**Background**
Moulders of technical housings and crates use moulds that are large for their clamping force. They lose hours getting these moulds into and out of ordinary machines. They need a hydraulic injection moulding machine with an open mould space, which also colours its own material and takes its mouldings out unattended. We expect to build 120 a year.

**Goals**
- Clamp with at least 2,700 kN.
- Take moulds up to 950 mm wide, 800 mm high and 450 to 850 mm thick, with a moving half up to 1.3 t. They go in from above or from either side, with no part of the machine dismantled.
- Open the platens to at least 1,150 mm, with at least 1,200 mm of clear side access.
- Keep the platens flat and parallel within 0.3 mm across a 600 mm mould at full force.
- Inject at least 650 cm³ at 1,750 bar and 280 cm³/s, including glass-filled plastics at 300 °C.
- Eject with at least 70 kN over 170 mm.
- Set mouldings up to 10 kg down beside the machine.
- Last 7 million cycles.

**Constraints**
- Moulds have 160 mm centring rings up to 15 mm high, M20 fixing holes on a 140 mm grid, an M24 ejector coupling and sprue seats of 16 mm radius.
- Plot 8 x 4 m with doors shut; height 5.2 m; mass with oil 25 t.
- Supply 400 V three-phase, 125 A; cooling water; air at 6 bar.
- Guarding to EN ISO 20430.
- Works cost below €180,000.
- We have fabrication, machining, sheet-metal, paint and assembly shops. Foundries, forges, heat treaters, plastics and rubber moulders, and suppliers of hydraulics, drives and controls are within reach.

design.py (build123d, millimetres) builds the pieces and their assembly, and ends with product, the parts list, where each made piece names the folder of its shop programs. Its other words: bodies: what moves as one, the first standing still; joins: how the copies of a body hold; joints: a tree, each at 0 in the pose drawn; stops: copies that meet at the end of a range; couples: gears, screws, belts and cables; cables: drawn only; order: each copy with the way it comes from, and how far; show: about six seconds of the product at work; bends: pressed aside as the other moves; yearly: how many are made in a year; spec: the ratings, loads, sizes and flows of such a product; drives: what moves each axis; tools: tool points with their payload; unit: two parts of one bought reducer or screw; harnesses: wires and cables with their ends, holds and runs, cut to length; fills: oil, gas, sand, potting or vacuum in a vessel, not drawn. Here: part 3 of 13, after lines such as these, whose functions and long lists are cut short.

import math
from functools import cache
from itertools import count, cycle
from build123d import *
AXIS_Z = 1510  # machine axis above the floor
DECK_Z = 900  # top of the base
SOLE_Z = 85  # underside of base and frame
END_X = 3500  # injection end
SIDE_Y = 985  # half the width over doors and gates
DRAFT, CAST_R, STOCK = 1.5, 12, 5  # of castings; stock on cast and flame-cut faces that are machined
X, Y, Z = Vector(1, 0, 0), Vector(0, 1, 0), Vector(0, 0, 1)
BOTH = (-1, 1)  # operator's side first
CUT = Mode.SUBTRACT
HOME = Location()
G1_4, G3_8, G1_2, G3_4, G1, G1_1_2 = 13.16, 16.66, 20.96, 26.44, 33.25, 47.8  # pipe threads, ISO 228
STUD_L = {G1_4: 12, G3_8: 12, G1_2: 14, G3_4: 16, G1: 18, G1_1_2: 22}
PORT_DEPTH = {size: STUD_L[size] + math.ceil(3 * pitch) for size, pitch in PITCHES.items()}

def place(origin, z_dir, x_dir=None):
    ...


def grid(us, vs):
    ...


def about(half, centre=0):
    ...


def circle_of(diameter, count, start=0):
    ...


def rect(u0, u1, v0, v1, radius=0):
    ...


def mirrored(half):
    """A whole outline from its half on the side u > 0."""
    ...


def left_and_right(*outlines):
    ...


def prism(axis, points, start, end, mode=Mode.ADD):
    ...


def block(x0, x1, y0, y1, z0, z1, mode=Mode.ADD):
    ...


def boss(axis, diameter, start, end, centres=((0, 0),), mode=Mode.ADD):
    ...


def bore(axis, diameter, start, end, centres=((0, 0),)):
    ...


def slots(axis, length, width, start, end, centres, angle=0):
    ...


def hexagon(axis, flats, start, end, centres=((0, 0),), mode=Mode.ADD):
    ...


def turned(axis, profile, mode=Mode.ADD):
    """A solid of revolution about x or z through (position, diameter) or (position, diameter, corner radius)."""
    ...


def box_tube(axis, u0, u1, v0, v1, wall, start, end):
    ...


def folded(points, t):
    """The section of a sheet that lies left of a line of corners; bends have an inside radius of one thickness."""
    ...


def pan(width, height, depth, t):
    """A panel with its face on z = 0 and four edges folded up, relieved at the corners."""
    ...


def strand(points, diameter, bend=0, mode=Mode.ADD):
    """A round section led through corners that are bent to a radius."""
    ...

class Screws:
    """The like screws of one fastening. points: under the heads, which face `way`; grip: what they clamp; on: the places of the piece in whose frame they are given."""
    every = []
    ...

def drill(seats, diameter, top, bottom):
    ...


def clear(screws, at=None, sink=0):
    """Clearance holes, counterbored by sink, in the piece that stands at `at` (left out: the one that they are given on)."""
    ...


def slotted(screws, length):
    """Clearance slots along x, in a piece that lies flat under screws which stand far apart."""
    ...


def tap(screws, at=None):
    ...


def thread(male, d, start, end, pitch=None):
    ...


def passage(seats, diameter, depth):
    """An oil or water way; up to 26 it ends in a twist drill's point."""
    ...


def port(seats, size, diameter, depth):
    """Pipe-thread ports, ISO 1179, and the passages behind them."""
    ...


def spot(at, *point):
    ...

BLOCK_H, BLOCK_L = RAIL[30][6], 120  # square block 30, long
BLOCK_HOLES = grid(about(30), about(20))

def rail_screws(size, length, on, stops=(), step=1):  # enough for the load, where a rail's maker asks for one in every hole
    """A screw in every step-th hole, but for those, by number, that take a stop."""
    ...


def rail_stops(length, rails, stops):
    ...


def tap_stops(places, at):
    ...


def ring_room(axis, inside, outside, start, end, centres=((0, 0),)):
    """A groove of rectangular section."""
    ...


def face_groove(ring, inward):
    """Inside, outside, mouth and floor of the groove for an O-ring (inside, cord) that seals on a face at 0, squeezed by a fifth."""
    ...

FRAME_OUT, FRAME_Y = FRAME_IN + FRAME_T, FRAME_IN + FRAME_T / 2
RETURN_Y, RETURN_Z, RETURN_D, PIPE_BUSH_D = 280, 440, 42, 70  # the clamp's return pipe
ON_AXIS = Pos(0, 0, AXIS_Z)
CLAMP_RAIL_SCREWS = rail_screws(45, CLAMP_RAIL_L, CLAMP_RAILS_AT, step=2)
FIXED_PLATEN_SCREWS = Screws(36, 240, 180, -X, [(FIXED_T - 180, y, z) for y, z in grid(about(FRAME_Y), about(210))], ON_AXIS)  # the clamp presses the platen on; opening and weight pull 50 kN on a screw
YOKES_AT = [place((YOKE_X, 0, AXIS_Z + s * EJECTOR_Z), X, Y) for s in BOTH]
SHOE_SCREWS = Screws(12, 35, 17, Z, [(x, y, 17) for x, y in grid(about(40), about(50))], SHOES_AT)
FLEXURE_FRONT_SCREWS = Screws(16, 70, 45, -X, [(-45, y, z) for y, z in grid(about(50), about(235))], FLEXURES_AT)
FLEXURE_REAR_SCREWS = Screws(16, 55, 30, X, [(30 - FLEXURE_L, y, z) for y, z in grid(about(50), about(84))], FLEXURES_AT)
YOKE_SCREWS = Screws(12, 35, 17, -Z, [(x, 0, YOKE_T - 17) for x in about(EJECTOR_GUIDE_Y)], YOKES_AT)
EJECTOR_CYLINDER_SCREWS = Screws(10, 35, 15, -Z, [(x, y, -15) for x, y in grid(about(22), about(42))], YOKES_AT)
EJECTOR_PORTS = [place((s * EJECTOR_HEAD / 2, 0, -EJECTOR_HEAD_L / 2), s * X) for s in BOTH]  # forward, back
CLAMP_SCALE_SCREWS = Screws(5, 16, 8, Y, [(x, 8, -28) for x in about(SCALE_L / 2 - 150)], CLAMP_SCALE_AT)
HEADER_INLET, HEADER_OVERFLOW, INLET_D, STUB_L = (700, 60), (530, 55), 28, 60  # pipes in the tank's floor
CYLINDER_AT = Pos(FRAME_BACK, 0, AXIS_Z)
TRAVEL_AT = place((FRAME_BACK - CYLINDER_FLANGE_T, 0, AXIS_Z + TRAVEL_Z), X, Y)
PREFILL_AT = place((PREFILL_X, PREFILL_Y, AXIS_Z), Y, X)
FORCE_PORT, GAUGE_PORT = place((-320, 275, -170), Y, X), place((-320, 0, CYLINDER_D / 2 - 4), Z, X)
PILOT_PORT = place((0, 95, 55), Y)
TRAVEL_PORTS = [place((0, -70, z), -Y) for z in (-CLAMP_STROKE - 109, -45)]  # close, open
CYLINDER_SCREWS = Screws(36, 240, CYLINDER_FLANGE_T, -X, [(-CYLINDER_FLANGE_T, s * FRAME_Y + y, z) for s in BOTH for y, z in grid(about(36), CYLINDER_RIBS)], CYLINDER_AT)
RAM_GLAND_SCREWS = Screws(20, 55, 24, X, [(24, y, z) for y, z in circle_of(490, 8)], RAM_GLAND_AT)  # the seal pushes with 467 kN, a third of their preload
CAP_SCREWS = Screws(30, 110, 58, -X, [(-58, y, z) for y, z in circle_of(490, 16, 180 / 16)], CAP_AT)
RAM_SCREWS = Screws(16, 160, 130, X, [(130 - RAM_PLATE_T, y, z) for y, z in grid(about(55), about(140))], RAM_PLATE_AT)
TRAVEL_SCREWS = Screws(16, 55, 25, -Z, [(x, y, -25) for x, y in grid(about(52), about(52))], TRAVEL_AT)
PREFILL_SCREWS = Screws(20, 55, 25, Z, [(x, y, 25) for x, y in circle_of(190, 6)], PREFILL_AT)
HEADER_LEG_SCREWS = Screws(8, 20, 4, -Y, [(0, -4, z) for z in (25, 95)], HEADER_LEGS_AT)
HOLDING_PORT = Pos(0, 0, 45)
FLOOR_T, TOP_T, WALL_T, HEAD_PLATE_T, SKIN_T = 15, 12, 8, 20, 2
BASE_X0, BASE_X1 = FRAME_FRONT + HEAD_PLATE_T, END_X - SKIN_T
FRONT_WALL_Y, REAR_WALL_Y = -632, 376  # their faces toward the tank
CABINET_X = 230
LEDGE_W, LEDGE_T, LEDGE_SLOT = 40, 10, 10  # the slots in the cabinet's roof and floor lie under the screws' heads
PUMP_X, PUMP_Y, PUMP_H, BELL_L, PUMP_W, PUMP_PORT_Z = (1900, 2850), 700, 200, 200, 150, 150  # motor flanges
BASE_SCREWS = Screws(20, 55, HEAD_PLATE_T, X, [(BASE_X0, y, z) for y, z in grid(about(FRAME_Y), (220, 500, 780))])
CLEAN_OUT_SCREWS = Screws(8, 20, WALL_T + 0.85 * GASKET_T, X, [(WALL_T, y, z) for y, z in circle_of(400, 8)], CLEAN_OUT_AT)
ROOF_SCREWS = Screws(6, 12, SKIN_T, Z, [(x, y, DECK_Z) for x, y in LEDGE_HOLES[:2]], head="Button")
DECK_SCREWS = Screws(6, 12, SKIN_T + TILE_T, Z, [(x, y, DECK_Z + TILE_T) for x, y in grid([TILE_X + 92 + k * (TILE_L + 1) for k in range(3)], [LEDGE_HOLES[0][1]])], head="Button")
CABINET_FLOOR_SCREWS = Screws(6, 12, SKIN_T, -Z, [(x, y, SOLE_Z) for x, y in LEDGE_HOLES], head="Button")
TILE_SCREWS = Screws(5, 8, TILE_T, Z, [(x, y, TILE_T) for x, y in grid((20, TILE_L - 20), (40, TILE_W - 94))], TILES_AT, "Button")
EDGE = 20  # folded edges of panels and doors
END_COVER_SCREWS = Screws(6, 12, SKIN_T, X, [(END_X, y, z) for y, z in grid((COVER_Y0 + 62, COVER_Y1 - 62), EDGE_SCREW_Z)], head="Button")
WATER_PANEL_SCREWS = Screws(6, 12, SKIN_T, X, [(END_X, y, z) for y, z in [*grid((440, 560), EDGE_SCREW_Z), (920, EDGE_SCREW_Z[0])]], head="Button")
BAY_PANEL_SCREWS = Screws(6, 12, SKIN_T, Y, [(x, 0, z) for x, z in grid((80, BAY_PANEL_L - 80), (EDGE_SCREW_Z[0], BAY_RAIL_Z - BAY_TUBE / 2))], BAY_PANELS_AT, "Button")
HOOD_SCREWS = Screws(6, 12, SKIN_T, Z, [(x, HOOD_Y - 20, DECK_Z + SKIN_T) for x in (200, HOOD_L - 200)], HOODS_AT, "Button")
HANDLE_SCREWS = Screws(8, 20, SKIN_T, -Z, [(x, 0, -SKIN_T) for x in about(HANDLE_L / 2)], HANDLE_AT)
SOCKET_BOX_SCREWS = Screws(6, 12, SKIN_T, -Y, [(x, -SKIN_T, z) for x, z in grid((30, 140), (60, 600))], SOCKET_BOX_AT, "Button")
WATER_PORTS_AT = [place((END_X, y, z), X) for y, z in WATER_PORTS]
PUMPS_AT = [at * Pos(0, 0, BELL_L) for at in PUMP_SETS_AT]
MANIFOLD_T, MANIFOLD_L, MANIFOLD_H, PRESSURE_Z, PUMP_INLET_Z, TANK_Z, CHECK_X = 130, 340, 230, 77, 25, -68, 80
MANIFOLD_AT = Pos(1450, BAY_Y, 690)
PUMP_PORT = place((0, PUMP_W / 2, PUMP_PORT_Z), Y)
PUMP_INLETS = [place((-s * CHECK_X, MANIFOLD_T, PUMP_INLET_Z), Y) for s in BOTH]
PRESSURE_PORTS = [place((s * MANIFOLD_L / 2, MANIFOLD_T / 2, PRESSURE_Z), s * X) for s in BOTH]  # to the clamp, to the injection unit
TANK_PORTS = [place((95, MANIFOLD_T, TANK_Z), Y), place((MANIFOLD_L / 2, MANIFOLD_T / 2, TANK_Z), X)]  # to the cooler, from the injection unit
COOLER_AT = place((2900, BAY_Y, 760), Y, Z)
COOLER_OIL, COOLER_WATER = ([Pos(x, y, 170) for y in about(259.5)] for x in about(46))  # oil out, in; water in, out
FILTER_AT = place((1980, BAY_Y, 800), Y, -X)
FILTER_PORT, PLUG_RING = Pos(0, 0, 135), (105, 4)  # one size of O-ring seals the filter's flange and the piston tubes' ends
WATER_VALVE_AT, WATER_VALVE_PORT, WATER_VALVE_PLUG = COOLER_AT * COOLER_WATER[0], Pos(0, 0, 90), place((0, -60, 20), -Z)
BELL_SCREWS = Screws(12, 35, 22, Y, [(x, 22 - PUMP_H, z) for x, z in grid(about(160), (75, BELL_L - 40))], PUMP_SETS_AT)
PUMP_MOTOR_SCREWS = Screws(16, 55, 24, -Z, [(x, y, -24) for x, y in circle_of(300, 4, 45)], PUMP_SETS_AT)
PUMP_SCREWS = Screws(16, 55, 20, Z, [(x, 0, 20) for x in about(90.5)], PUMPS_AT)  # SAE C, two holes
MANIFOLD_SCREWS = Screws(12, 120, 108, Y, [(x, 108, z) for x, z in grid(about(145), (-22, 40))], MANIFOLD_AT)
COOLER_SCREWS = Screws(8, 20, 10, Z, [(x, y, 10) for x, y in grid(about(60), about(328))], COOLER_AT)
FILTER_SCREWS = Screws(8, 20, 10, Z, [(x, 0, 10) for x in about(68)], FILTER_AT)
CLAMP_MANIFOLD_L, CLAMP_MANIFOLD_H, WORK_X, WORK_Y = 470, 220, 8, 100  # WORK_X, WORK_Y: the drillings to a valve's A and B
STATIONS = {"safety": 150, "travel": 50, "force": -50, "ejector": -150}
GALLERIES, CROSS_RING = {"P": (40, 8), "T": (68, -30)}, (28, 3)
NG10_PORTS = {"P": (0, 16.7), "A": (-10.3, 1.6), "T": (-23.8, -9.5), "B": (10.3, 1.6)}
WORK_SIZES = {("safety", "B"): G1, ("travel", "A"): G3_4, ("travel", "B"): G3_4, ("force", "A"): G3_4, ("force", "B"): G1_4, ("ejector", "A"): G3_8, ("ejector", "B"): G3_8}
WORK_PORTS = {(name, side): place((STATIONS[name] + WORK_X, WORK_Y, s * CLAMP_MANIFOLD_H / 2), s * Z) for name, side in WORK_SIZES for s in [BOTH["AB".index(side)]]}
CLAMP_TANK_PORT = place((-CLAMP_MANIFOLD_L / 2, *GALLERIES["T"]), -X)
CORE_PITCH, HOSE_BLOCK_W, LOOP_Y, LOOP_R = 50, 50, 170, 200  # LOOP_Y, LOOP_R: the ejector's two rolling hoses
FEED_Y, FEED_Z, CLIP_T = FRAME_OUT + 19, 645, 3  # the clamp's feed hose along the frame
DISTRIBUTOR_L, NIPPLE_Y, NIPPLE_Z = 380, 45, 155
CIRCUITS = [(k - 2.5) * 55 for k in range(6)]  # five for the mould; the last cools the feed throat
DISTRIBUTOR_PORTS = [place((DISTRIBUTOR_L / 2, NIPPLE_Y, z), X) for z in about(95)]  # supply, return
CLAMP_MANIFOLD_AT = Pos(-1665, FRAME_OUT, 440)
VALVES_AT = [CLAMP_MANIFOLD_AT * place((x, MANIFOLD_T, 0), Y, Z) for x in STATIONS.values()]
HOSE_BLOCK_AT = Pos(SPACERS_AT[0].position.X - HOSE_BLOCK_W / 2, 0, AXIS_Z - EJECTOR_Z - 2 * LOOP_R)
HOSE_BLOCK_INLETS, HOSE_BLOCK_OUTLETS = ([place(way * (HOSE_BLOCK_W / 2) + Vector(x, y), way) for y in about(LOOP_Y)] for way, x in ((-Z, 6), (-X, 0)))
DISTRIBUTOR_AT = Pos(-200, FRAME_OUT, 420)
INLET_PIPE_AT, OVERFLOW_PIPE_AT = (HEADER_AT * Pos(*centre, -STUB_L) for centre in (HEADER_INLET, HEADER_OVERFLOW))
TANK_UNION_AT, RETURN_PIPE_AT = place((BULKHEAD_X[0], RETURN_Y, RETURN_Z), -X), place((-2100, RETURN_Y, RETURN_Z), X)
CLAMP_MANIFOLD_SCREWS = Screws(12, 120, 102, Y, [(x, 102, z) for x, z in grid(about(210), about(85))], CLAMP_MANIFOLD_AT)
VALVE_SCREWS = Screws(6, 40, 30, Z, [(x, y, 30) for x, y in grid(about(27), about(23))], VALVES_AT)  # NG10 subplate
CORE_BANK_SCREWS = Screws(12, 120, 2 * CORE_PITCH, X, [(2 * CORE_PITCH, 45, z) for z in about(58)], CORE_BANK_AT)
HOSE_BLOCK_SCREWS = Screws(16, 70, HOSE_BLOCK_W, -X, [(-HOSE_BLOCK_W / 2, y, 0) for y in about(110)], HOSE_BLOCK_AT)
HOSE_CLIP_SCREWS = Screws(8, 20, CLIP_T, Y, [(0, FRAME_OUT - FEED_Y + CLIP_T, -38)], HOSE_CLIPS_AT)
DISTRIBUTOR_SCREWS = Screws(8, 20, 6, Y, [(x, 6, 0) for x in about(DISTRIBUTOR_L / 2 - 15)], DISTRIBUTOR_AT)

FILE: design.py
def make_clamp_manifold():
    half = CLAMP_MANIFOLD_L / 2
    with BuildPart() as manifold:
        block(-half, half, 0, MANIFOLD_T, *about(CLAMP_MANIFOLD_H / 2))
        passage([place((half, *GALLERIES["P"]), X)], 22, half - STATIONS["ejector"])
        port([CLAMP_TANK_PORT], G1, 22, CLAMP_MANIFOLD_L)
        for key, seat in WORK_PORTS.items():
            port([seat], WORK_SIZES[key], min(16, round(WORK_SIZES[key]) - 3), CLAMP_MANIFOLD_H / 2 - 10)
        for (name, at), (side, centre) in grid(zip(STATIONS, VALVES_AT), NG10_PORTS.items()):
            if side in GALLERIES or (name, side) in WORK_PORTS:
                passage([CLAMP_MANIFOLD_AT.inverse() * at * Pos(*centre)], 10.5, MANIFOLD_T - GALLERIES.get(side, [WORK_Y - 6])[0])
        bore("z", 12, CLAMP_MANIFOLD_H / 2 - 24, CLAMP_MANIFOLD_H / 2, [(0, MANIFOLD_T / 2)])  # for an eye bolt
        clear(CLAMP_MANIFOLD_SCREWS, sink=MANIFOLD_T)
        tap(VALVE_SCREWS, CLAMP_MANIFOLD_AT)
        tap(CORE_BANK_SCREWS, CLAMP_MANIFOLD_AT)
    return manifold.part


def make_core_pull_bank():
    middles = [(k + 0.5) * CORE_PITCH for k in range(4)]
    with BuildPart() as bank:
        block(0, 4 * CORE_PITCH, 10, 95, -72, 72)
        for x in middles:
            block(*about(22.5, x), 95, 142, -35, 35)
        boss("z", 40, -102, 102, grid(middles, [120]))  # coils
        boss("y", 26, 120, 175, grid(middles, about(55)))
        hexagon("z", 22, 72, 82, grid(middles, (32, 72)))  # quick couplings
        boss("z", 20, 82, 118, grid(middles, (32, 72)))
        bore("x", 14, 0, middles[-1], GALLERIES.values())
        ring_room("x", *face_groove(CROSS_RING, 1), GALLERIES.values())
        clear(CORE_BANK_SCREWS, sink=2 * CORE_PITCH)
    return bank.part


def make_hose_block():
    with BuildPart() as bar:
        block(*about(HOSE_BLOCK_W / 2), *about(LOOP_Y + 30), *about(HOSE_BLOCK_W / 2))
        port(HOSE_BLOCK_INLETS, G3_8, 11, HOSE_BLOCK_W / 2 + 6)
        port(HOSE_BLOCK_OUTLETS, G3_8, 10, HOSE_BLOCK_W / 2 + 6)
        passage(HOSE_BLOCK_INLETS + HOSE_BLOCK_OUTLETS, 15.5, PORT_DEPTH[G3_8])  # the tap drill
        clear(HOSE_BLOCK_SCREWS)
    return bar.part


def make_tank_union():
    with BuildPart() as union:
        boss("z", 50, 0, 35)
        hexagon("z", 55, 14, 26)
        hexagon("z", 60, 32, 56)
        turned("z", [(0, RETURN_D - 6), (30, RETURN_D - 6), (30, RETURN_D), (56, RETURN_D)], CUT)
    return union.part


def make_pipe_bush():
    with BuildPart() as bush:
        turned("z", [(-5, PIPE_BUSH_D + 12), (0, PIPE_BUSH_D + 12), (0, PIPE_BUSH_D + 1), (16, PIPE_BUSH_D + 1), (20, PIPE_BUSH_D - 3)])
        bore("z", RETURN_D - 1, -5, 20)
    return bush.part


def make_hose_clip():
    r = FEED_Y - FRAME_OUT
    with BuildPart() as clip:
        boss("x", 2 * (r + CLIP_T), -15, 15)
        block(-15, 15, -2 * r, 0, -2 * r, 2 * r, CUT)
        prism("x", folded([(0, -r), (-r, -r), (-r, -50)], CLIP_T), -15, 15)
        bore("x", 2 * r, -15, 15)
        clear(HOSE_CLIP_SCREWS)
    return clip.part


def make_water_distributor():
    _, y, top = DISTRIBUTOR_PORTS[1].position
    with BuildPart() as distributor:
        for z in about(top):
            prism("x", rect(0, y + 27, *about(27, z), 6), *about(DISTRIBUTOR_L / 2))
        for seat in DISTRIBUTOR_SCREWS.seats:
            block(*about(15, seat.position.X), 0, 6, -top, top)
        boss("z", 28, -top, top, grid(CIRCUITS, [y]))  # flow tubes
        boss("y", 32, y, y + 55, grid(CIRCUITS, about(top)))  # valve knobs
        boss("z", 13, *about(NIPPLE_Z), grid(CIRCUITS, [y]))  # hose nipples
        port(DISTRIBUTOR_PORTS, G1, 26, DISTRIBUTOR_L - 15)
        clear(DISTRIBUTOR_SCREWS)
    return distributor.part


# Hoses to ISO 18752 by nominal bore: outside, pipe thread, spanner, least bend radius, grams a metre
HOSES = {6: (14, G1_4, 19, 50, 250), 10: (18, G3_8, 22, 65, 400), 20: (30, G3_4, 36, 120, 1100), 25: (38, G1, 41, 150, 1700), 38: (51, G1_1_2, 60, 250, 1900)}
WATER_BEND = 100


class Line:
    """A hose with its two crimped ends. It leaves the seat `start` and reaches `end` along their axes, by the lengths in `reach`, and passes corners between;
    a short reach is a steel elbow. over: the diameter of the stud or pipe that an end's nut goes over, 0 where it screws into a port."""

    def __init__(self, bore, bar, start, corners, end, reach, over=(0, 0), water=False):
        self.bore, self.bar, self.over, self.water = bore, bar, over, water
        self.d, self.size, self.flats, bend, self.grams = HOSES[bore]
        self.at = Pos(start.position)
        self.seats = [self.at.inverse() * seat for seat in (start, end)]
        first, last = (spot(seat, 0, 0, length) for seat, length in zip(self.seats, reach))
        self.way = [self.seats[0].position, first, *[Vector(c) - start.position for c in corners], last, self.seats[1].position]
        self.nut, self.ferrule, bend = round(0.8 * self.flats), round(1.4 * self.d), WATER_BEND if water else bend
        self.elbows = [length < self.nut + self.ferrule + 45 for length in reach]
        self.bends = [0.9 * self.d if self.elbows[0] else bend, *[bend] * len(corners), 0.9 * self.d if self.elbows[1] else bend]

    def build(self):
        """Its outside."""
        strand(self.way, self.d, self.bends)
        for seat, way, elbow, over in zip(self.seats, (self.way, self.way[::-1]), self.elbows, self.over):
            onward = (way[2] - way[1]).normalized()
            crimp = place(way[1] + onward * self.d, onward) if elbow else seat * Pos(0, 0, self.nut + 2)
            with BuildPart(mode=Mode.PRIVATE) as union:
                if over:
                    hexagon("z", self.flats, -STUD_L[self.size], self.nut / 2)
                    bore("z", over, -STUD_L[self.size], 0)
                else:
                    boss("z", self.size, -STUD_L[self.size], self.nut)
                    hexagon("z", self.flats, 0, 0.3 * self.nut)
                    hexagon("z", self.flats, 0.4 * self.nut, self.nut)
            add(seat * union.part)
            with Locations(crimp * Pos(0, 0, self.ferrule / 2)):
                Cylinder(round(0.6 * self.d), self.ferrule)

    def open(self):
        """Its bore."""
        tips = [spot(seat, 0, 0, -STUD_L[self.size]) for seat in self.seats]
        strand([tips[0], *self.way[1:-1], tips[1]], self.bore, self.bends, CUT)

    def mouth(self, k):
        """A point in the passage at one end."""
        return list(spot(self.at * self.seats[k], 0, 0, 5))

    def entry(self):
        length = round(FilletPolyline(*self.way, radius=self.bends).length, -1)
        ends = " and ".join("elbow" if elbow else "straight" for elbow in self.elbows)
        return {"bought": f"{'water' if self.water else 'hydraulic'} hose assembly DN{self.bore}, {ends} ends, {length:.0f} long, {self.bar} bar", "material": "rubber EPDM" if self.water else "rubber NBR",
                "finish": "black rubber", "grams": round(self.grams * (length / (2000 if self.water else 1000) + 0.6), -1),
                "threads": [thread(not over, self.size, seat.position, spot(seat, 0, 0, -STUD_L[self.size])) for seat, over in zip(self.seats, self.over) if over in (0, self.size)]}


def work_port(name, side):
    return CLAMP_MANIFOLD_AT * WORK_PORTS[name, side]


TURNED_OVER = Rot(180, 0, 0)
LANE_Y = FRAME_OUT + WORK_Y  # the hoses leave the clamp manifold one above the other
UNION_TAILS = [at * Pos(0, 0, -30) * TURNED_OVER for at in WATER_PORTS_AT]
LINES = {
    "First pump hose": Line(25, 280, PUMPS_AT[0] * PUMP_PORT, [(2050, PUMP_Y, 490), (1830, 780, 715)], MANIFOLD_AT * PUMP_INLETS[0], (115, 262)),
    "Second pump hose": Line(25, 280, PUMPS_AT[1] * PUMP_PORT, [(2900, PUMP_Y, 490), (2400, 870, 715)], MANIFOLD_AT * PUMP_INLETS[1], (115, 352)),
    "Cooler hose": Line(38, 50, MANIFOLD_AT * TANK_PORTS[0], [(2800, 658, 622)], COOLER_AT * COOLER_OIL[1], (140, 100)),
    "Filter hose": Line(38, 50, COOLER_AT * COOLER_OIL[0], [(2300, 658, 820)], FILTER_AT * FILTER_PORT, (100, 135)),
    "Clamp feed hose": Line(25, 280, MANIFOLD_AT * PRESSURE_PORTS[0], [(940, 650, FEED_Z), (740, 650, FEED_Z), (500, FEED_Y, FEED_Z), (-1000, FEED_Y, FEED_Z), (-1300, LANE_Y, FEED_Z)], work_port("safety", "B"), (170, 95)),
    "Closing hose": Line(20, 280, work_port("travel", "A"), [(-2280, LANE_Y, 215), (-2280, 80, 215), (-2950, 0, 875)], TRAVEL_AT * TRAVEL_PORTS[0], (115, 65)),
    "Opening hose": Line(20, 280, work_port("travel", "B"), [(-2385, LANE_Y, 655)], TRAVEL_AT * TRAVEL_PORTS[1], (105, 285)),
    "Force hose": Line(20, 280, work_port("force", "A"), [(-2200, LANE_Y, 255), (-2480, 380, 255)], CYLINDER_AT * FORCE_PORT * HOLDING_PORT, (75, 60)),
    "Pilot hose": Line(6, 280, work_port("force", "B"), [(-2700, LANE_Y, 618)], PREFILL_AT * PILOT_PORT, (68, 797)),
    "Clamp return hose": Line(25, 50, CLAMP_MANIFOLD_AT * CLAMP_TANK_PORT, [], INLET_PIPE_AT * TURNED_OVER, (300, 870), (0, INLET_D)),
    "Overflow hose": Line(38, 50, OVERFLOW_PIPE_AT * TURNED_OVER, [], RETURN_PIPE_AT * TURNED_OVER, (330, 720), (RETURN_D, RETURN_D)),
    "Ejector forward hose": Line(10, 280, work_port("ejector", "A"), [(-2130, LANE_Y, 292), (-2130, -LOOP_Y, 292)], HOSE_BLOCK_AT * HOSE_BLOCK_INLETS[0], (38, 413)),
    "Ejector back hose": Line(10, 280, work_port("ejector", "B"), [(-2170, LANE_Y, 588), (-2170, LOOP_Y, 540)], HOSE_BLOCK_AT * HOSE_BLOCK_INLETS[1], (38, 165)),
    **{f"Ejector {way} link": Line(10, 280, YOKES_AT[0] * seat, [], YOKES_AT[1] * seat, (38, 38)) for way, seat in zip(("forward", "back"), EJECTOR_PORTS)},
    "Cooling supply hose": Line(25, 16, UNION_TAILS[0], [(3400, 735, 700), (3080, 735, 700), (2850, 720, 806)], WATER_VALVE_AT * WATER_VALVE_PORT, (70, 72), (G1, 0), water=True),
    "Cooling return hose": Line(25, 16, UNION_TAILS[1], [(3400, 830, 632)], COOLER_AT * COOLER_WATER[1], (70, 272), (G1, 0), water=True),
    "Mould supply hose": Line(25, 16, UNION_TAILS[2], [(3000, 410, 119), (1450, 410, 119), (1100, 590, 160), (600, 590, 160)], DISTRIBUTOR_AT * DISTRIBUTOR_PORTS[0], (135, 250), (G1, 0), water=True),
    "Mould return hose": Line(25, 16, UNION_TAILS[3], [(3180, 470, 119), (1450, 470, 119), (1100, 650, 160), (700, 650, 160)], DISTRIBUTOR_AT * DISTRIBUTOR_PORTS[1], (135, 200), (G1, 0), water=True),
}


def make_hose_line(name):
    with BuildPart() as line:
        LINES[name].build()
        LINES[name].open()
    return line.part


def make_tee_link(name, stub):
    """It joins like ports of two cylinders; its first end is a tee, with a pipe that ends along x at `stub`, for the moving hose."""
    link = LINES[name]
    x, y, z = stub - link.at.position
    branch = [spot(link.seats[0], 0, 0, link.nut / 2), Vector(0, y, z), Vector(x, y, z)]
    with BuildPart() as line:
        link.build()
        strand(branch, 15, 25)
        hexagon("x", link.flats, x, x - math.copysign(10, x), [(y, z)])
        link.open()
        strand(branch, 9, 25, CUT)
    return line.part


def tail_way(bore_d, reach=0, rise=0):
    """The way of a hose's end from its port to the back of its ferrule; with a reach it is a pipe that rises toward +x and turns back."""
    d, _, flats, *_ = HOSES[bore_d]
    return [(0, 0, 0), (0, 0, reach), (rise, 0, reach), (rise, 0, reach - 3 * d)] if reach else [(0, 0, 0), (0, 0, round(flats + 1.4 * d))]


def make_hose_tail(bore_d, reach=0, rise=0):
    d, size, flats, *_ = HOSES[bore_d]
    way, bend = [(0, 0, -STUD_L[size]), *tail_way(bore_d, reach, rise)[1:]], 1.5 * d * bool(reach)
    x, _, z = way[-1]
    with BuildPart() as tail:
        strand(way, size, bend)
        hexagon("z", flats, 0, 0.25 * flats)
        hexagon("z", flats, 0.3 * flats, 0.8 * flats)
        boss("z", round(1.2 * d), z, z + round(1.4 * d) if reach else flats, [(x, 0)])
        strand(way, bore_d, bend, CUT)
    return tail.part


# ---------------------------------------------------------------- Cabinet

DOOR_STAND = 25  # from a door's face to its frame
CABINET_FRONT, CABINET_BACK = DOOR_STAND - SIDE_Y, FRONT_WALL_Y - WALL_T - 5
TOP_LIP, BOTTOM_LIP, MULLION_W = 40, 20, 110
DOOR_H, DOOR_GAP, DOOR_SWING, HINGE_AXIS, HINGE_H = DECK_Z - SOLE_Z, 4, 110, 10, 41
HINGE_FOOT_X, HINGE_FOOT_Y = 42, about(5, HINGE_H / 2)
DOOR_SEAMS = (430, 1042, 1558, 2035, 2527, 3004, 3496)
DOOR_W = [b - a - DOOR_GAP for a, b in zip(DOOR_SEAMS, DOOR_SEAMS[1:])]
LOCKED_DOORS = (0, 1, 3, 5)  # hinged at their right edge; the other two at their left, with a lap that lies behind the locked leaf
LOCK_IN, LOCK_Z = 60, (120, 842)
LAP_W, LAP_IN, DOOR_SEAL_W, DOOR_SEAL_T, LAP_SEAL_T = 20, 10, 8, 7, 4
LAP_DEPTH = DOOR_STAND - 0.3
FAN_BODY, FAN_BARB = 111.5, 1.2
SWITCH_PLACE, FAN_PLACE, PLUG_PLACE, GLAND_PLACE = (-872, 745), (-795, 322), (-883, 601), (-746, 150)
PENDANT_GLAND = (820, -800)
MOUNTING_PLATE_L, MOUNTING_PLATE_H, MOUNTING_PLATE_T, PLATE_BAR_T = 2800, 640, 3, 15
PLATE_Y, PLATE_BAR_X = FRONT_WALL_Y - WALL_T - PLATE_BAR_T - MOUNTING_PLATE_T, (-1290, -430, 430, 1290)

DOORS_AT = [place((DOOR_SEAMS[k + 1] - DOOR_GAP / 2, -SIDE_Y, SOLE_Z), Y, -X) if k in LOCKED_DOORS else place((DOOR_SEAMS[k] + DOOR_GAP / 2, -SIDE_Y, DECK_Z), Y, X) for k in range(6)]
HINGES_AT = [at * Pos(0, y, 0) for at in DOORS_AT for y in (SKIN_T, DOOR_H - SKIN_T - HINGE_H)]
LOCKS_AT = [DOORS_AT[k] * Pos(DOOR_W[k] - LOCK_IN, z - SOLE_Z, 0) * Rot(0, 0, turn) for k in LOCKED_DOORS for z, turn in zip(LOCK_Z, (180, 0))]
MULLIONS_AT = [Pos(x, CABINET_FRONT, 0) for x in (DOOR_SEAMS[0] - 30, DOOR_SEAMS[1] - 30, DOOR_SEAMS[2], DOOR_SEAMS[4], BASE_X1 - MULLION_W / 2)]
MOUNTING_PLATE_AT = place((1940, PLATE_Y, 555), -Y, X)
SWITCH_AT, FAN_AT = (place((END_X, *p), X, Y) for p in (SWITCH_PLACE, FAN_PLACE))
OUTLET_AT = place((CABINET_X, -800, 330), -X, -Y)
HINGE_FRAME_SCREWS = Screws(5, 8, SKIN_T, Z, [(HINGE_FOOT_X, y, DOOR_STAND + SKIN_T) for y in about(DOOR_H / 2 - SKIN_T - HINGE_FOOT_Y[1], DOOR_H / 2)], DOORS_AT, "Button")
MOUNTING_PLATE_SCREWS = Screws(6, 12, MOUNTING_PLATE_T, Z, [(x, y, 0) for x, y in grid(PLATE_BAR_X, about(MOUNTING_PLATE_H / 2 - 15))], MOUNTING_PLATE_AT, "Button")
SWITCH_SCREWS = Screws(5, 16, 8, -Z, [(x, y, -8) for x, y in zip(about(34), about(34))], SWITCH_AT)

def make_cabinet_roof():
    with BuildPart() as roof:
        prism("x", folded([(CABINET_BACK + 4, DECK_Z), (CABINET_FRONT, DECK_Z), (CABINET_FRONT, DECK_Z - TOP_LIP)], SKIN_T), CABINET_X + SKIN_T, BASE_X1)
        ROOF_ENTRY.cut()
        drill([DECK_ENTRY.at], 25, 0, -SKIN_T)
        slotted(ROOF_SCREWS, LEDGE_SLOT)
        slotted(DECK_SCREWS, LEDGE_SLOT)
        tap(TILE_SCREWS, HOME)
        clear(HINGE_FRAME_SCREWS, HOME)
    return roof.part


def make_cabinet_floor():
    with BuildPart() as floor:
        prism("x", folded([(CABINET_FRONT, SOLE_Z + BOTTOM_LIP), (CABINET_FRONT, SOLE_Z), (CABINET_BACK + 4, SOLE_Z)], SKIN_T), CABINET_X + SKIN_T, BASE_X1)
        slotted(CABINET_FLOOR_SCREWS, LEDGE_SLOT)
    return floor.part


def make_cabinet_mullion():
    half = MULLION_W / 2
    with BuildPart() as mullion:
        prism("z", folded([(-half, EDGE), (-half, 0), (half, 0), (half, EDGE)], SKIN_T), SOLE_Z + BOTTOM_LIP, DECK_Z - TOP_LIP)
        for at in MULLIONS_AT[1:]:
            clear(HINGE_FRAME_SCREWS, at)
    return mullion.part


def make_cabinet_switch_wall():
    with BuildPart() as wall:
        block(BASE_X1, END_X, CABINET_FRONT - 3, CABINET_BACK, SOLE_Z, DECK_Z)
        block(BASE_X1, END_X, *about(112, FAN_PLACE[0]), *about(112, FAN_PLACE[1]), CUT)  # cut-out 224
        for diameter, centre in ((22.5, SWITCH_PLACE), (25, PLUG_PLACE), (40.5, GLAND_PLACE)):
            bore("x", diameter, BASE_X1, END_X, [centre])
        clear(SWITCH_SCREWS, HOME)
    return wall.part


def make_cabinet_far_wall():
    with BuildPart() as wall:
        block(CABINET_X, CABINET_X + SKIN_T, CABINET_FRONT, CABINET_BACK + 4, SOLE_Z, DECK_Z)
        block(CABINET_X, CABINET_X + SKIN_T, *about(112, OUTLET_AT.position.Y), *about(112, OUTLET_AT.position.Z), CUT)
    return wall.part


def make_cabinet_fascia():
    with BuildPart() as fascia:
        pan(DOOR_SEAMS[0] - DOOR_GAP / 2 - CABINET_X, DOOR_H, DOOR_STAND, SKIN_T)
    return fascia.part


def cabinet_door(k):
    pan(DOOR_W[k], DOOR_H, EDGE, SKIN_T)
    if k in LOCKED_DOORS:
        bore("z", 22.5, 0, SKIN_T, [(DOOR_W[k] - LOCK_IN, z - SOLE_Z) for z in LOCK_Z])


def make_control_door():
    with BuildPart() as door:
        cabinet_door(0)
    return door.part


def make_single_door():
    with BuildPart() as door:
        cabinet_door(1)
    return door.part


def make_left_door():
    with BuildPart() as door:
        cabinet_door(2)
        edge = DOOR_W[2]
        block(edge - 2 * SKIN_T - 0.5, edge, 0, DOOR_H, 0, EDGE, CUT)
        prism("y", folded([(edge - EDGE, 0), (edge, 0), (edge, LAP_DEPTH - SKIN_T), (edge + LAP_W, LAP_DEPTH - SKIN_T)], SKIN_T), 2 * SKIN_T + 0.5, DOOR_H - 2 * SKIN_T - 0.5)
        for y in (0, DOOR_H):
            block(edge - SKIN_T, edge + LAP_W, *about(LAP_IN, y), EDGE, LAP_DEPTH, CUT)
    return door.part


def make_right_door():
    with BuildPart() as door:
        cabinet_door(3)
    return door.part


def make_door_seal():  # one strip, laid round the openings
    with BuildPart() as seal:
        block(DOOR_SEAMS[0] - 1, BASE_X1, CABINET_FRONT - DOOR_SEAL_T, CABINET_FRONT, SOLE_Z, DECK_Z)
        posts = [DOOR_SEAMS[0] + 3, *[DOOR_SEAMS[k + 1] for k in LOCKED_DOORS]]
        for left, right in zip(posts, posts[1:]):
            block(left + DOOR_SEAL_W / 2, right - DOOR_SEAL_W / 2, -SIDE_Y, CABINET_FRONT, SOLE_Z + DOOR_SEAL_W, DECK_Z - DOOR_SEAL_W, CUT)
    return seal.part


def make_lap_seal():
    with BuildPart() as seal:
        block(DOOR_W[2] + SKIN_T, DOOR_W[2] + SKIN_T + DOOR_SEAL_W, LAP_IN, DOOR_H - LAP_IN, LAP_DEPTH - SKIN_T - LAP_SEAL_T, LAP_DEPTH - SKIN_T)
    return seal.part


def make_hinge_arm():
    axis = [(HINGE_AXIS, HINGE_AXIS)]
    with BuildPart() as arm:
        prism("y", [(HINGE_AXIS, 6), (34, 6), (34, DOOR_STAND - 6), (50, DOOR_STAND - 6), (50, DOOR_STAND), (26, DOOR_STAND), (26, 14), (HINGE_AXIS, 14)], 10.1, HINGE_H - 10.1)
        boss("y", 10, 10.1, HINGE_H - 10.1, axis)
        boss("y", 5.9, 1, HINGE_H - 1, axis)
        bore("z", 5, DOOR_STAND - 6, DOOR_STAND, grid([HINGE_FOOT_X], HINGE_FOOT_Y))
    return arm.part


def make_hinge_leaf():
    with BuildPart() as leaf:
        prism("x", [(0, SKIN_T, 2.2), (HINGE_H, SKIN_T, 2.2), (HINGE_H, 16), (HINGE_H - 10, 16), (HINGE_H - 10, 4.5), (10, 4.5), (10, 16), (0, 16)], 4.5, 36)
        bore("y", 6, 0, HINGE_H, [(HINGE_AXIS, HINGE_AXIS)])
    return leaf.part


def make_lock_housing():
    with BuildPart() as housing:
        turned("z", [(-5, 24), (0, 28), (0, 22), (18, 22)])
        turned("z", [(-5, 16), (6, 16), (6, 10.1), (18, 10.1)], CUT)
    return housing.part


TONGUE_Z = DOOR_STAND + SKIN_T + 0.1  # behind the cabinet's lip


def make_lock_cam():
    with BuildPart() as cam:
        turned("z", [(-3, 5), (3, 5), (3, 15), (5.95, 15), (5.95, 10), (18.05, 10), (18.05, 15), (TONGUE_Z, 15)])
        block(-4, 4, -4, 4, TONGUE_Z, TONGUE_Z + 3)
    return cam.part


def make_lock_tongue():
    with BuildPart() as tongue:
        prism("z", rect(-9, 9, -9, 28, 4), TONGUE_Z, TONGUE_Z + 3)
        block(-4, 4, -4, 4, TONGUE_Z, TONGUE_Z + 3, CUT)
    return tongue.part


def make_main_switch_body():
    with BuildPart() as body:
        block(-42, 42, -42, 42, -8, -SKIN_T)
        block(-42, 42, -26, 26, -95, -8)
        clear(SWITCH_SCREWS)
    return body.part


def make_main_switch_plate():
    with BuildPart() as plate:
        prism("z", rect(-45, 45, -47, 47, 8), 0, 20)
        prism("z", rect(-36, 36, 40, 66, 5), 0, 6)
        boss("z", 76, 20, 26)
        bore("z", 12.1, 0, 26)
        tap(SWITCH_SCREWS)
    return plate.part


def make_main_switch_handle():
    with BuildPart() as handle:
        turned("z", [(2, 12), (26.05, 12), (26.05, 64), (36, 58)])
        prism("x", [(-25, 34), (30, 34), (30, 74, 8), (-50, 74, 5), (-50, 46)], -12, 12)
        for side in BOTH:  # the padlock slide
            block(side * 11, side * 12, -34, 6, 56, 74, CUT)
        block(-12, 12, -34, 6, 73, 74, CUT)
    return handle.part


def filter_grille():
    prism("z", rect(-127.5, 127.5, -127.5, 127.5, 12), 0, 14)
    for k in range(14):
        y = 15 * k - 104
        prism("x", [(y, 14), (y + 11, 14), (y + 15, 4), (y + 9, 4)], -105, 105, CUT)
    block(*about(FAN_BODY), *about(FAN_BODY), -25, 0)
    barb = [(FAN_BODY, -SKIN_T), (FAN_BODY + FAN_BARB, -SKIN_T), (FAN_BODY, -10)]  # four claws, rooted at the back, snap behind the wall
    for x in about(80):
        for claw in left_and_right(barb):
            prism("x", claw, *about(8, x))
        for relief in left_and_right(rect(FAN_BODY - 4, FAN_BODY - 2, -22, 0), rect(FAN_BODY - 4, FAN_BODY, -1, 0)):
            prism("x", relief, *about(8, x), CUT)
        for slit, side in grid(left_and_right(rect(FAN_BODY - 4, FAN_BODY, -22, 0)), about(9, x)):
            prism("x", slit, *about(1, side), CUT)


def make_filter_fan():
    with BuildPart() as fan:
        filter_grille()
        boss("z", 160, -107, -25)
    return fan.part


def make_outlet_filter():
    with BuildPart() as outlet:
        filter_grille()
    return outlet.part


def make_supply_gland():
    with BuildPart() as gland:
        turned("z", [(-15, 40), (8, 40), (8, 48), (36, 48, 9)])
        hexagon("z", 50, 0, 8)
        bore("z", SUPPLY_CABLE[1], -15, 36)
    return gland.part


def make_plate_bar():
    with BuildPart() as bar:
        block(*about(15, PLATE_BAR_X[0]), *about(MOUNTING_PLATE_H / 2), -MOUNTING_PLATE_T - PLATE_BAR_T, -MOUNTING_PLATE_T)
        tap(MOUNTING_PLATE_SCREWS)
    return bar.part


# ---------------------------------------------------------------- Switchgear
# The upper rail lies between two ducts and carries protection and switching. The lower one carries what the machine's cables end on; they leave it downward.

DIN_L, DIN_H, RAILS_X, RAIL_Z = 1860, 7.5, 1540, (685, 405)
DUCT_L, DRIVE_DUCT_L, DUCT_W, DUCT_H, DUCT_T, DUCT_Z = 2000, 772, 60, 80, 2, (815, 555)
MODULE, DUCT_SLOT, WIRE_LEVEL = 18, 11, 68  # the grid of terminals and duct slots; how high over the plate a wire may lie in a duct
FIXING_SLOT = 14  # ducts and rails are sold with a row of slots in their floor, of which only those in use are drawn
SHOULDER, TIERS = 0.7, (7, 19, 31)  # of a unit's depth; from its shoulder down to its terminals' mouths
CROSS_DUCT_L, CROSS_DUCT_X = DUCT_Z[0] - DUCT_Z[1] - DUCT_W, about((DUCT_L - DUCT_W) / 2, RAILS_X)
PUMP_DRIVE_H, PUMP_DRIVE_D, TERMINALS, TERMINAL_W = 360, 260, 36, 5
SWITCHGEAR = {  # width, height and depth, pitch of the terminal screws; rail; places along it, in modules
    "Electronic fuse": ((90, 100, 110, 9), 0, [-47]), "Power supply": ((95, 125, 130, 9), 0, [-40]), "Heater cut-out": ((23, 100, 115, 6), 0, [-34]),
    "Control breaker": ((53.4, 85, 78, MODULE), 0, [-29, -26]), "Circuit breaker": ((53.4, 85, 78, MODULE), 0, [-18, 6, 9, 17, 20, 23]), "Pump breaker": ((53.4, 85, 78, MODULE), 0, [39, 42]),
    "Contactor": ((55, 115, 130, MODULE), 0, [-14, 13, 46, 50]), "Heater relay": ((45, 105, 120, MODULE), 0, [-7, -4, -1, 2]), "Distribution block": ((215, 100, 100, MODULE), 0, [30.5]),
    "Safety relay": ((67, 100, 115, 6), 1, [-49.5, -45.75, -42]), "Terminal row": ((TERMINALS * TERMINAL_W + 4, 56, 56, TERMINAL_W), 1, [-33, -22]), "Robot drive": ((65, 130, 150, MODULE), 1, [-13, -9, -5]),
    "Earth bar": ((160, 40, 56, MODULE), 1, [2]), "Controller": ((300, 130, 110, 9), 1, [16]), "Hot runner module": ((180, 150, 140, 9), 1, [33, 45]),
}


def on_plate(x, z):
    return place((x, PLATE_Y, z), -Y, X)


DIN_RAILS_AT = [on_plate(RAILS_X, z) for z in RAIL_Z]
SWITCHGEAR_AT = {piece: [DIN_RAILS_AT[rail] * Pos(n * MODULE, 0, DIN_H) for n in modules] for piece, (_, rail, modules) in SWITCHGEAR.items()}
PUMP_DRIVES_AT = [on_plate(RAILS_X + n * MODULE, 535) for n in (66, 84)]
LONG_DUCTS_AT = [on_plate(RAILS_X, z) * Rot(0, 0, turn) for z, turn in zip(DUCT_Z, (0, 180))]
CROSS_DUCTS_AT = [on_plate(x, RAIL_Z[0]) * Rot(0, 0, 90) for x in CROSS_DUCT_X]
DRIVE_DUCT_AT = on_plate(RAILS_X + (DUCT_L + DRIVE_DUCT_L) / 2, DUCT_Z[0])
DIN_SCREWS = Screws(5, 8, 1, Z, [(x, 0, 1) for x in range(-870, 871, 580)], DIN_RAILS_AT, "Button")
DUCT_SCREWS = {length: Screws(5, 8, DUCT_T, Z, [(x, 0, DUCT_T) for x in xs], on, "Button")
               for length, xs, on in ((DUCT_L, (-850, 0, 850), LONG_DUCTS_AT), (CROSS_DUCT_L, [0], CROSS_DUCTS_AT), (DRIVE_DUCT_L, about(260), DRIVE_DUCT_AT))}
PUMP_DRIVE_SCREWS = Screws(6, 12, 4, Z, [(x, y, 4) for x, y in grid(about(115), about(191.6))], PUMP_DRIVES_AT, "Button")
EARTH_SCREW = Screws(8, 20, 0, -Y, [(1720, FRONT_WALL_Y - WALL_T, 205)])


def make_mounting_plate():
    with BuildPart() as plate:
        block(*about(MOUNTING_PLATE_L / 2), *about(MOUNTING_PLATE_H / 2), -MOUNTING_PLATE_T, 0)
        clear(MOUNTING_PLATE_SCREWS)
        for screws in (DIN_SCREWS, PUMP_DRIVE_SCREWS, *DUCT_SCREWS.values()):
            tap(screws, MOUNTING_PLATE_AT)
    return plate.part


def make_din_rail(length, screws):
    with BuildPart() as rail:
        prism("x", mirrored([(13.5, 0), (13.5, DIN_H - 1), (17.5, DIN_H - 1), (17.5, DIN_H), (12.5, DIN_H), (12.5, 1)]), *about(length / 2))
        slotted(screws, FIXING_SLOT)
    return rail.part


def make_wiring_duct(length, junctions=()):
    """Its fingers curl in over the wires, and are broken out where another duct joins."""
    half, count = DUCT_W / 2, int((length - DUCT_W) / 2 // MODULE) - len(junctions)
    with BuildPart() as duct:
        block(*about(length / 2), -half, half, 0, DUCT_H)
        prism("x", mirrored([(half - DUCT_T, DUCT_T), (half - DUCT_T, DUCT_H - DUCT_T), (8, DUCT_H - DUCT_T), (8, DUCT_H)]), *about(length / 2), CUT)
        with Locations((0, 0, 12 + DUCT_H / 2)), GridLocations(MODULE, 0, 2 * count + 1, 1):
            Box(DUCT_SLOT, DUCT_W, DUCT_H, mode=CUT)
        for x in junctions:
            block(*about(half, x - RAILS_X), -half, 0, DUCT_T, DUCT_H, CUT)
        slotted(DUCT_SCREWS[length], FIXING_SLOT)
    return duct.part


def make_pump_drive():
    with BuildPart() as drive:
        block(-130, 130, -200, 200, 0, 4)
        prism("y", [(-130, 4), (130, 4), (130, PUMP_DRIVE_D, 10), (-130, PUMP_DRIVE_D, 10)], *about(PUMP_DRIVE_H / 2))
        block(-40, 40, 40, 150, PUMP_DRIVE_D - 3, PUMP_DRIVE_D, CUT)  # keypad
        with Locations((0, -80, PUMP_DRIVE_D)), GridLocations(0, 14, 1, 10):
            Box(180, 6, 6, mode=CUT)
        clear(PUMP_DRIVE_SCREWS)
    return drive.part


def make_rail_device(width, height, depth, pitch, toggle=False):
    """A housing whose foot snaps over a DIN rail 35 x 7.5, with a row of terminal screws in each shoulder."""
    shoulder = SHOULDER * depth
    with BuildPart() as device:
        prism("x", mirrored([(height / 2, -4), (height / 2, shoulder), (0.3 * height, shoulder), (0.3 * height, depth)]), *about(width / 2))
        prism("x", mirrored([(18, -4), (17, -1.05), (17.55, -1.05), (17.55, 0)]), *about(width / 2), CUT)
        with Locations((0, 0, shoulder)), GridLocations(pitch, 0.8 * height, int((width + 1) // pitch), 2):
            Cylinder(min(pitch / 4, height / 16), 6, mode=CUT)
        if toggle:
            block(*about(width / 2 - 4), 2, 10, depth, depth + 6)
    return device.part


def make_switchgear(piece):
    return make_rail_device(*SWITCHGEAR[piece][0], toggle=piece.endswith("breaker"))


# ---------------------------------------------------------------- Injection bed

BED_X0, BED_X1, BED_Y = 722, 3458, 267  # BED_Y: the rails' middles
BED_SOLE_T, BED_CHEEK_T, BED_SEAM_Z, BED_TOP = 15, 40, 1035, 1130
BED_SOLE_X = (1080, 2200, 3290)
BED_RAIL_X, BED_RAIL_L = 1345, 2110
BLOCK_X = (2160, 2660)  # under the feed housing and the injection housing
PEDESTAL_FOOT, PEDESTAL_CHEEK = 25, 24.9
CROSS_TUBE, CROSS_TUBE_SLOT = (250, 120, 12), (350, 45, 55)  # width, height, wall; length, height, middle
LEG_Z = BED_TOP + BLOCK_H + PEDESTAL_FOOT - AXIS_Z

BED_SOLES_AT = [Pos(x, 0, DECK_Z) for x in BED_SOLE_X]
BED_SIDES_AT = [Pos(0, s * BED_Y, 0) for s in BOTH]
BED_RAILS_AT = [Pos(BED_RAIL_X, s * BED_Y, BED_TOP) for s in BOTH]
BED_BLOCKS_AT = [place((x, s * BED_Y, BED_TOP), Z, s * X) for x in BLOCK_X for s in BOTH]
PEDESTALS_AT = [at * Pos(0, 0, BLOCK_H) for at in BED_BLOCKS_AT]
BED_SCREWS = Screws(12, 35, BED_SOLE_T, Z, [(-150, y, BED_SOLE_T) for y in about(190)], BED_SOLES_AT)
BED_JACK_SCREWS = Screws(16, 55, 55 - BED_SOLE_T, Z, [(-150, y, 55) for y in about(130)], BED_SOLES_AT)  # they set the nozzle's height; the bed shifts sideways in its holes
BED_RAIL_SCREWS = rail_screws(30, BED_RAIL_L, BED_RAILS_AT, [-1], step=4)
BED_STOPS_AT = rail_stops(BED_RAIL_L, BED_RAILS_AT, [-1])
PEDESTAL_SCREWS = Screws(8, 25, 16, Z, [(x, y, 16) for x, y in BLOCK_HOLES], PEDESTALS_AT)
LEG_SCREWS = Screws(20, 55, 25, Y, [(0, 55, 70)], PEDESTALS_AT)
DRIP_SCREWS = Screws(6, 12, SKIN_T, Z, [(x, y, BED_TOP + SKIN_T) for x, y in grid([915], about(BED_Y))], head="Button")


def make_bed_sole():
    with BuildPart() as sole:
        block(-200, 200, -300, 300, 0, BED_SOLE_T)
        clear(BED_SCREWS)
        tap(BED_JACK_SCREWS)
    return sole.part


def make_bed_cheek():
    with BuildPart() as cheek:
        block(BED_X0, BED_X1, *about(BED_CHEEK_T / 2), DECK_Z + BED_SOLE_T, BED_SEAM_Z)
    return cheek.part


def make_bed_rail_bar():
    with BuildPart() as bar:
        block(BED_X0, BED_X1, -25, 25, BED_SEAM_Z, BED_TOP)
        bore("y", 50, -25, 25, [(1250, 1080)])  # for a sling bar
        bore("y", 9, -25, 25, grid((2600, 3425), (1062, 1102)))
        for screws in (BED_RAIL_SCREWS, DRIP_SCREWS):
            tap(screws, BED_SIDES_AT[0])
        tap_stops(BED_STOPS_AT, BED_SIDES_AT[0])
    return bar.part


def make_bed_cross_tube():
    (width, height, wall), (*slot, z) = CROSS_TUBE, CROSS_TUBE_SLOT
    with BuildPart() as tube:
        box_tube("y", *about(width / 2), 0, height, wall, *about(BED_Y - BED_CHEEK_T / 2))
        slots("x", *slot, 0, width / 2, [(0, z)])
    return tube.part


def make_drip_cover():
    half = BED_Y + 30
    with BuildPart() as cover:
        prism("x", folded([(half, DECK_Z + 20), (half, BED_TOP + SKIN_T), (-half, BED_TOP + SKIN_T), (-half, DECK_Z + 20)], SKIN_T), BED_X0, 985)
        clear(DRIP_SCREWS)
    return cover.part


def make_pedestal():
    with BuildPart() as pedestal:
        block(-55, 55, -30, 55, 0, PEDESTAL_FOOT)
        prism("y", mirrored([(55, PEDESTAL_FOOT), (36, 105, 30)]), 55 - PEDESTAL_CHEEK, 55)
        clear(PEDESTAL_SCREWS, sink=PEDESTAL_FOOT)
        clear(LEG_SCREWS)
    return pedestal.part


# ---------------------------------------------------------------- Feed housing and barrel

TUBE_Y, TUBE_D, TUBE_END, TUBE_CAP_T = 295, 190, 3160, 30
FEED_X, FEED_L, THROAT_X, THROAT_TOP = 1950, 280, 2060, 200
BARREL_D, BARREL_L, BARREL_SEAT, BARREL_NUT_T = 150, 1190, 130, 35  # BARREL_L: ahead of the feed housing
HEAD_T, HEAD_L, NOZZLE_L = 60, 110, 120
HEAD_GAP = 0.3  # under the head's flange, so that its ten screws press the spigot's face harder than the melt's 2000 bar
HEATER_W, HEATER_PITCH = 120, 170
GUARD_HALF, GUARD_TOP, GUARD_X = 130, 152, 960
GUARD_POST_X, POST_SEAT, POST_FACE_D = (1105, 1850), BARREL_D / 2 - 1, 22
HOOD_X0, HOOD_X1, HOOD_SIDE, HOOD_TOP, HOOD_T = 2146, 2850, -500, 235, 2.5  # the green cover, from the axis
COVER_BAR_Z, COVER_BAR_T, EAR_X = -149, 15, (2175, 2215)
SIGHT_PLACE = (2455, -4)
LEVER_STUD = 22
LEVER_PLACE = (2268, -272, LEG_Z + 25)
FEED_LOBE, FEED_PARTING, EAR_Y, COVER_LUG_Y = 270, BLOCK_X[0] - FEED_X, 260, HOOD_SIDE + HOOD_T + COVER_BAR_T
LEG_IN, LEG_OUT, LEG_L = BED_Y - 30, BED_Y + 30, 90
WIRE_PLACE = (-185, -200)  # the screw transducer's draw wire
THROAT_FACE_D, THROAT_PORTS = 28, [place((THROAT_X - FEED_X + x, s * 104, 175), s * Y) for s, x in grid(BOTH, about(55))]  # cooling water
BARREL_PITCH, NOZZLE_THREAD, NOZZLE_PITCH, NOZZLE_STUD, NOZZLE_D, NOZZLE_R, MELT_D = 3, 36, 2, 30, 40, 15, 14
PROBE_D, PROBE_L, PROBE_THREAD, PROBE_STUD = 6, 30, 12, 10  # thermocouples, M12 x 1

FEED_AT = Pos(FEED_X, 0, AXIS_Z)
HEAD_AT = FEED_AT * Pos(-BARREL_L, 0, 0)
NOZZLE_AT = HEAD_AT * Pos(-HEAD_L, 0, 0)
HEAD_SCREWS = Screws(16, 70, 43, -X, [(-43, y, z) for y, z in circle_of(114, 10)], HEAD_AT)
BARREL_LOCK = place((FEED_PARTING, 0, 6 - FEED_LOBE / 2), -Z)  # a screw's end stands in the barrel, against the screw's 3600 N m
BARREL_LOCK_SCREW, BARREL_LOCK_D = Screws(24, 90, 32, -Z, [BARREL_LOCK.position], FEED_AT), 24.5
BARREL_GUARD_SCREWS = Screws(6, 12, SKIN_T, Z, [(x, 0, GUARD_TOP) for x in GUARD_POST_X], ON_AXIS, "Button")
COVER_BAR_SCREWS = Screws(8, 20, 6, -Y, [(x, HOOD_SIDE + HOOD_T + 9, COVER_BAR_Z) for x in (2168, 2216)], ON_AXIS)
COVER_SIDE_SCREWS = Screws(6, 12, HOOD_T, -Y, [(x, HOOD_SIDE, COVER_BAR_Z) for x in (2193, 2487)], ON_AXIS, "Button")
COVER_TOP_SCREWS = Screws(6, 12, HOOD_T, Z, [(x, -EAR_Y, HOOD_TOP) for x in EAR_X], ON_AXIS, "Button")
SIGHT_SCREWS = Screws(5, 16, HOOD_T, -Y, [(x, HOOD_SIDE, z) for x, z in grid(about(40, SIGHT_PLACE[0]), about(38, SIGHT_PLACE[1]))], ON_AXIS)


def leg_seats(x):
    ends = about(LEG_L, x)
    return [("-Z", (*about(2 * LEG_L, x), *about(2 * BED_Y), LEG_Z - 20, LEG_Z)),
            ("-Y", (*ends, -LEG_OUT - 20, -LEG_OUT, LEG_Z - 20, LEG_Z + 85)), ("+Y", (*ends, LEG_OUT, LEG_OUT + 20, LEG_Z - 20, LEG_Z + 85))]


def three_lobes(outer, middle, web):
    """The section round the two tubes and the screw."""
    with BuildSketch(mode=Mode.PRIVATE) as section:
        Rectangle(2 * TUBE_Y, web)
        Circle(middle / 2)
        with PolarLocations(TUBE_Y, 2):
            Circle(outer / 2)
        fillet([corner for corner in section.vertices() if 0 < abs(corner.X) < TUBE_Y], CAST_R)
    return section.sketch


FEED_SEATS = [
    ("-X", (-20, 0, *about(500), *about(250))), ("+X", (FEED_L, FEED_L + 20, *about(500), *about(250))), *leg_seats(FEED_PARTING),
    ("+Z", (0, FEED_L, *about(130), THROAT_TOP, THROAT_TOP + 20)), ("+Z", (FEED_PARTING - 20, FEED_L + 20, *about(TUBE_Y), HOOD_TOP - HOOD_T, HOOD_TOP + 20)),
    ("-Y", (FEED_PARTING - 30, FEED_L + 20, COVER_LUG_Y - 20, COVER_LUG_Y, *about(60, COVER_BAR_Z))),
    ("+Z", (*about(28, LEVER_PLACE[0] - FEED_X), *about(50, -BED_Y), LEVER_PLACE[2], LEVER_PLACE[2] + 20)),
]
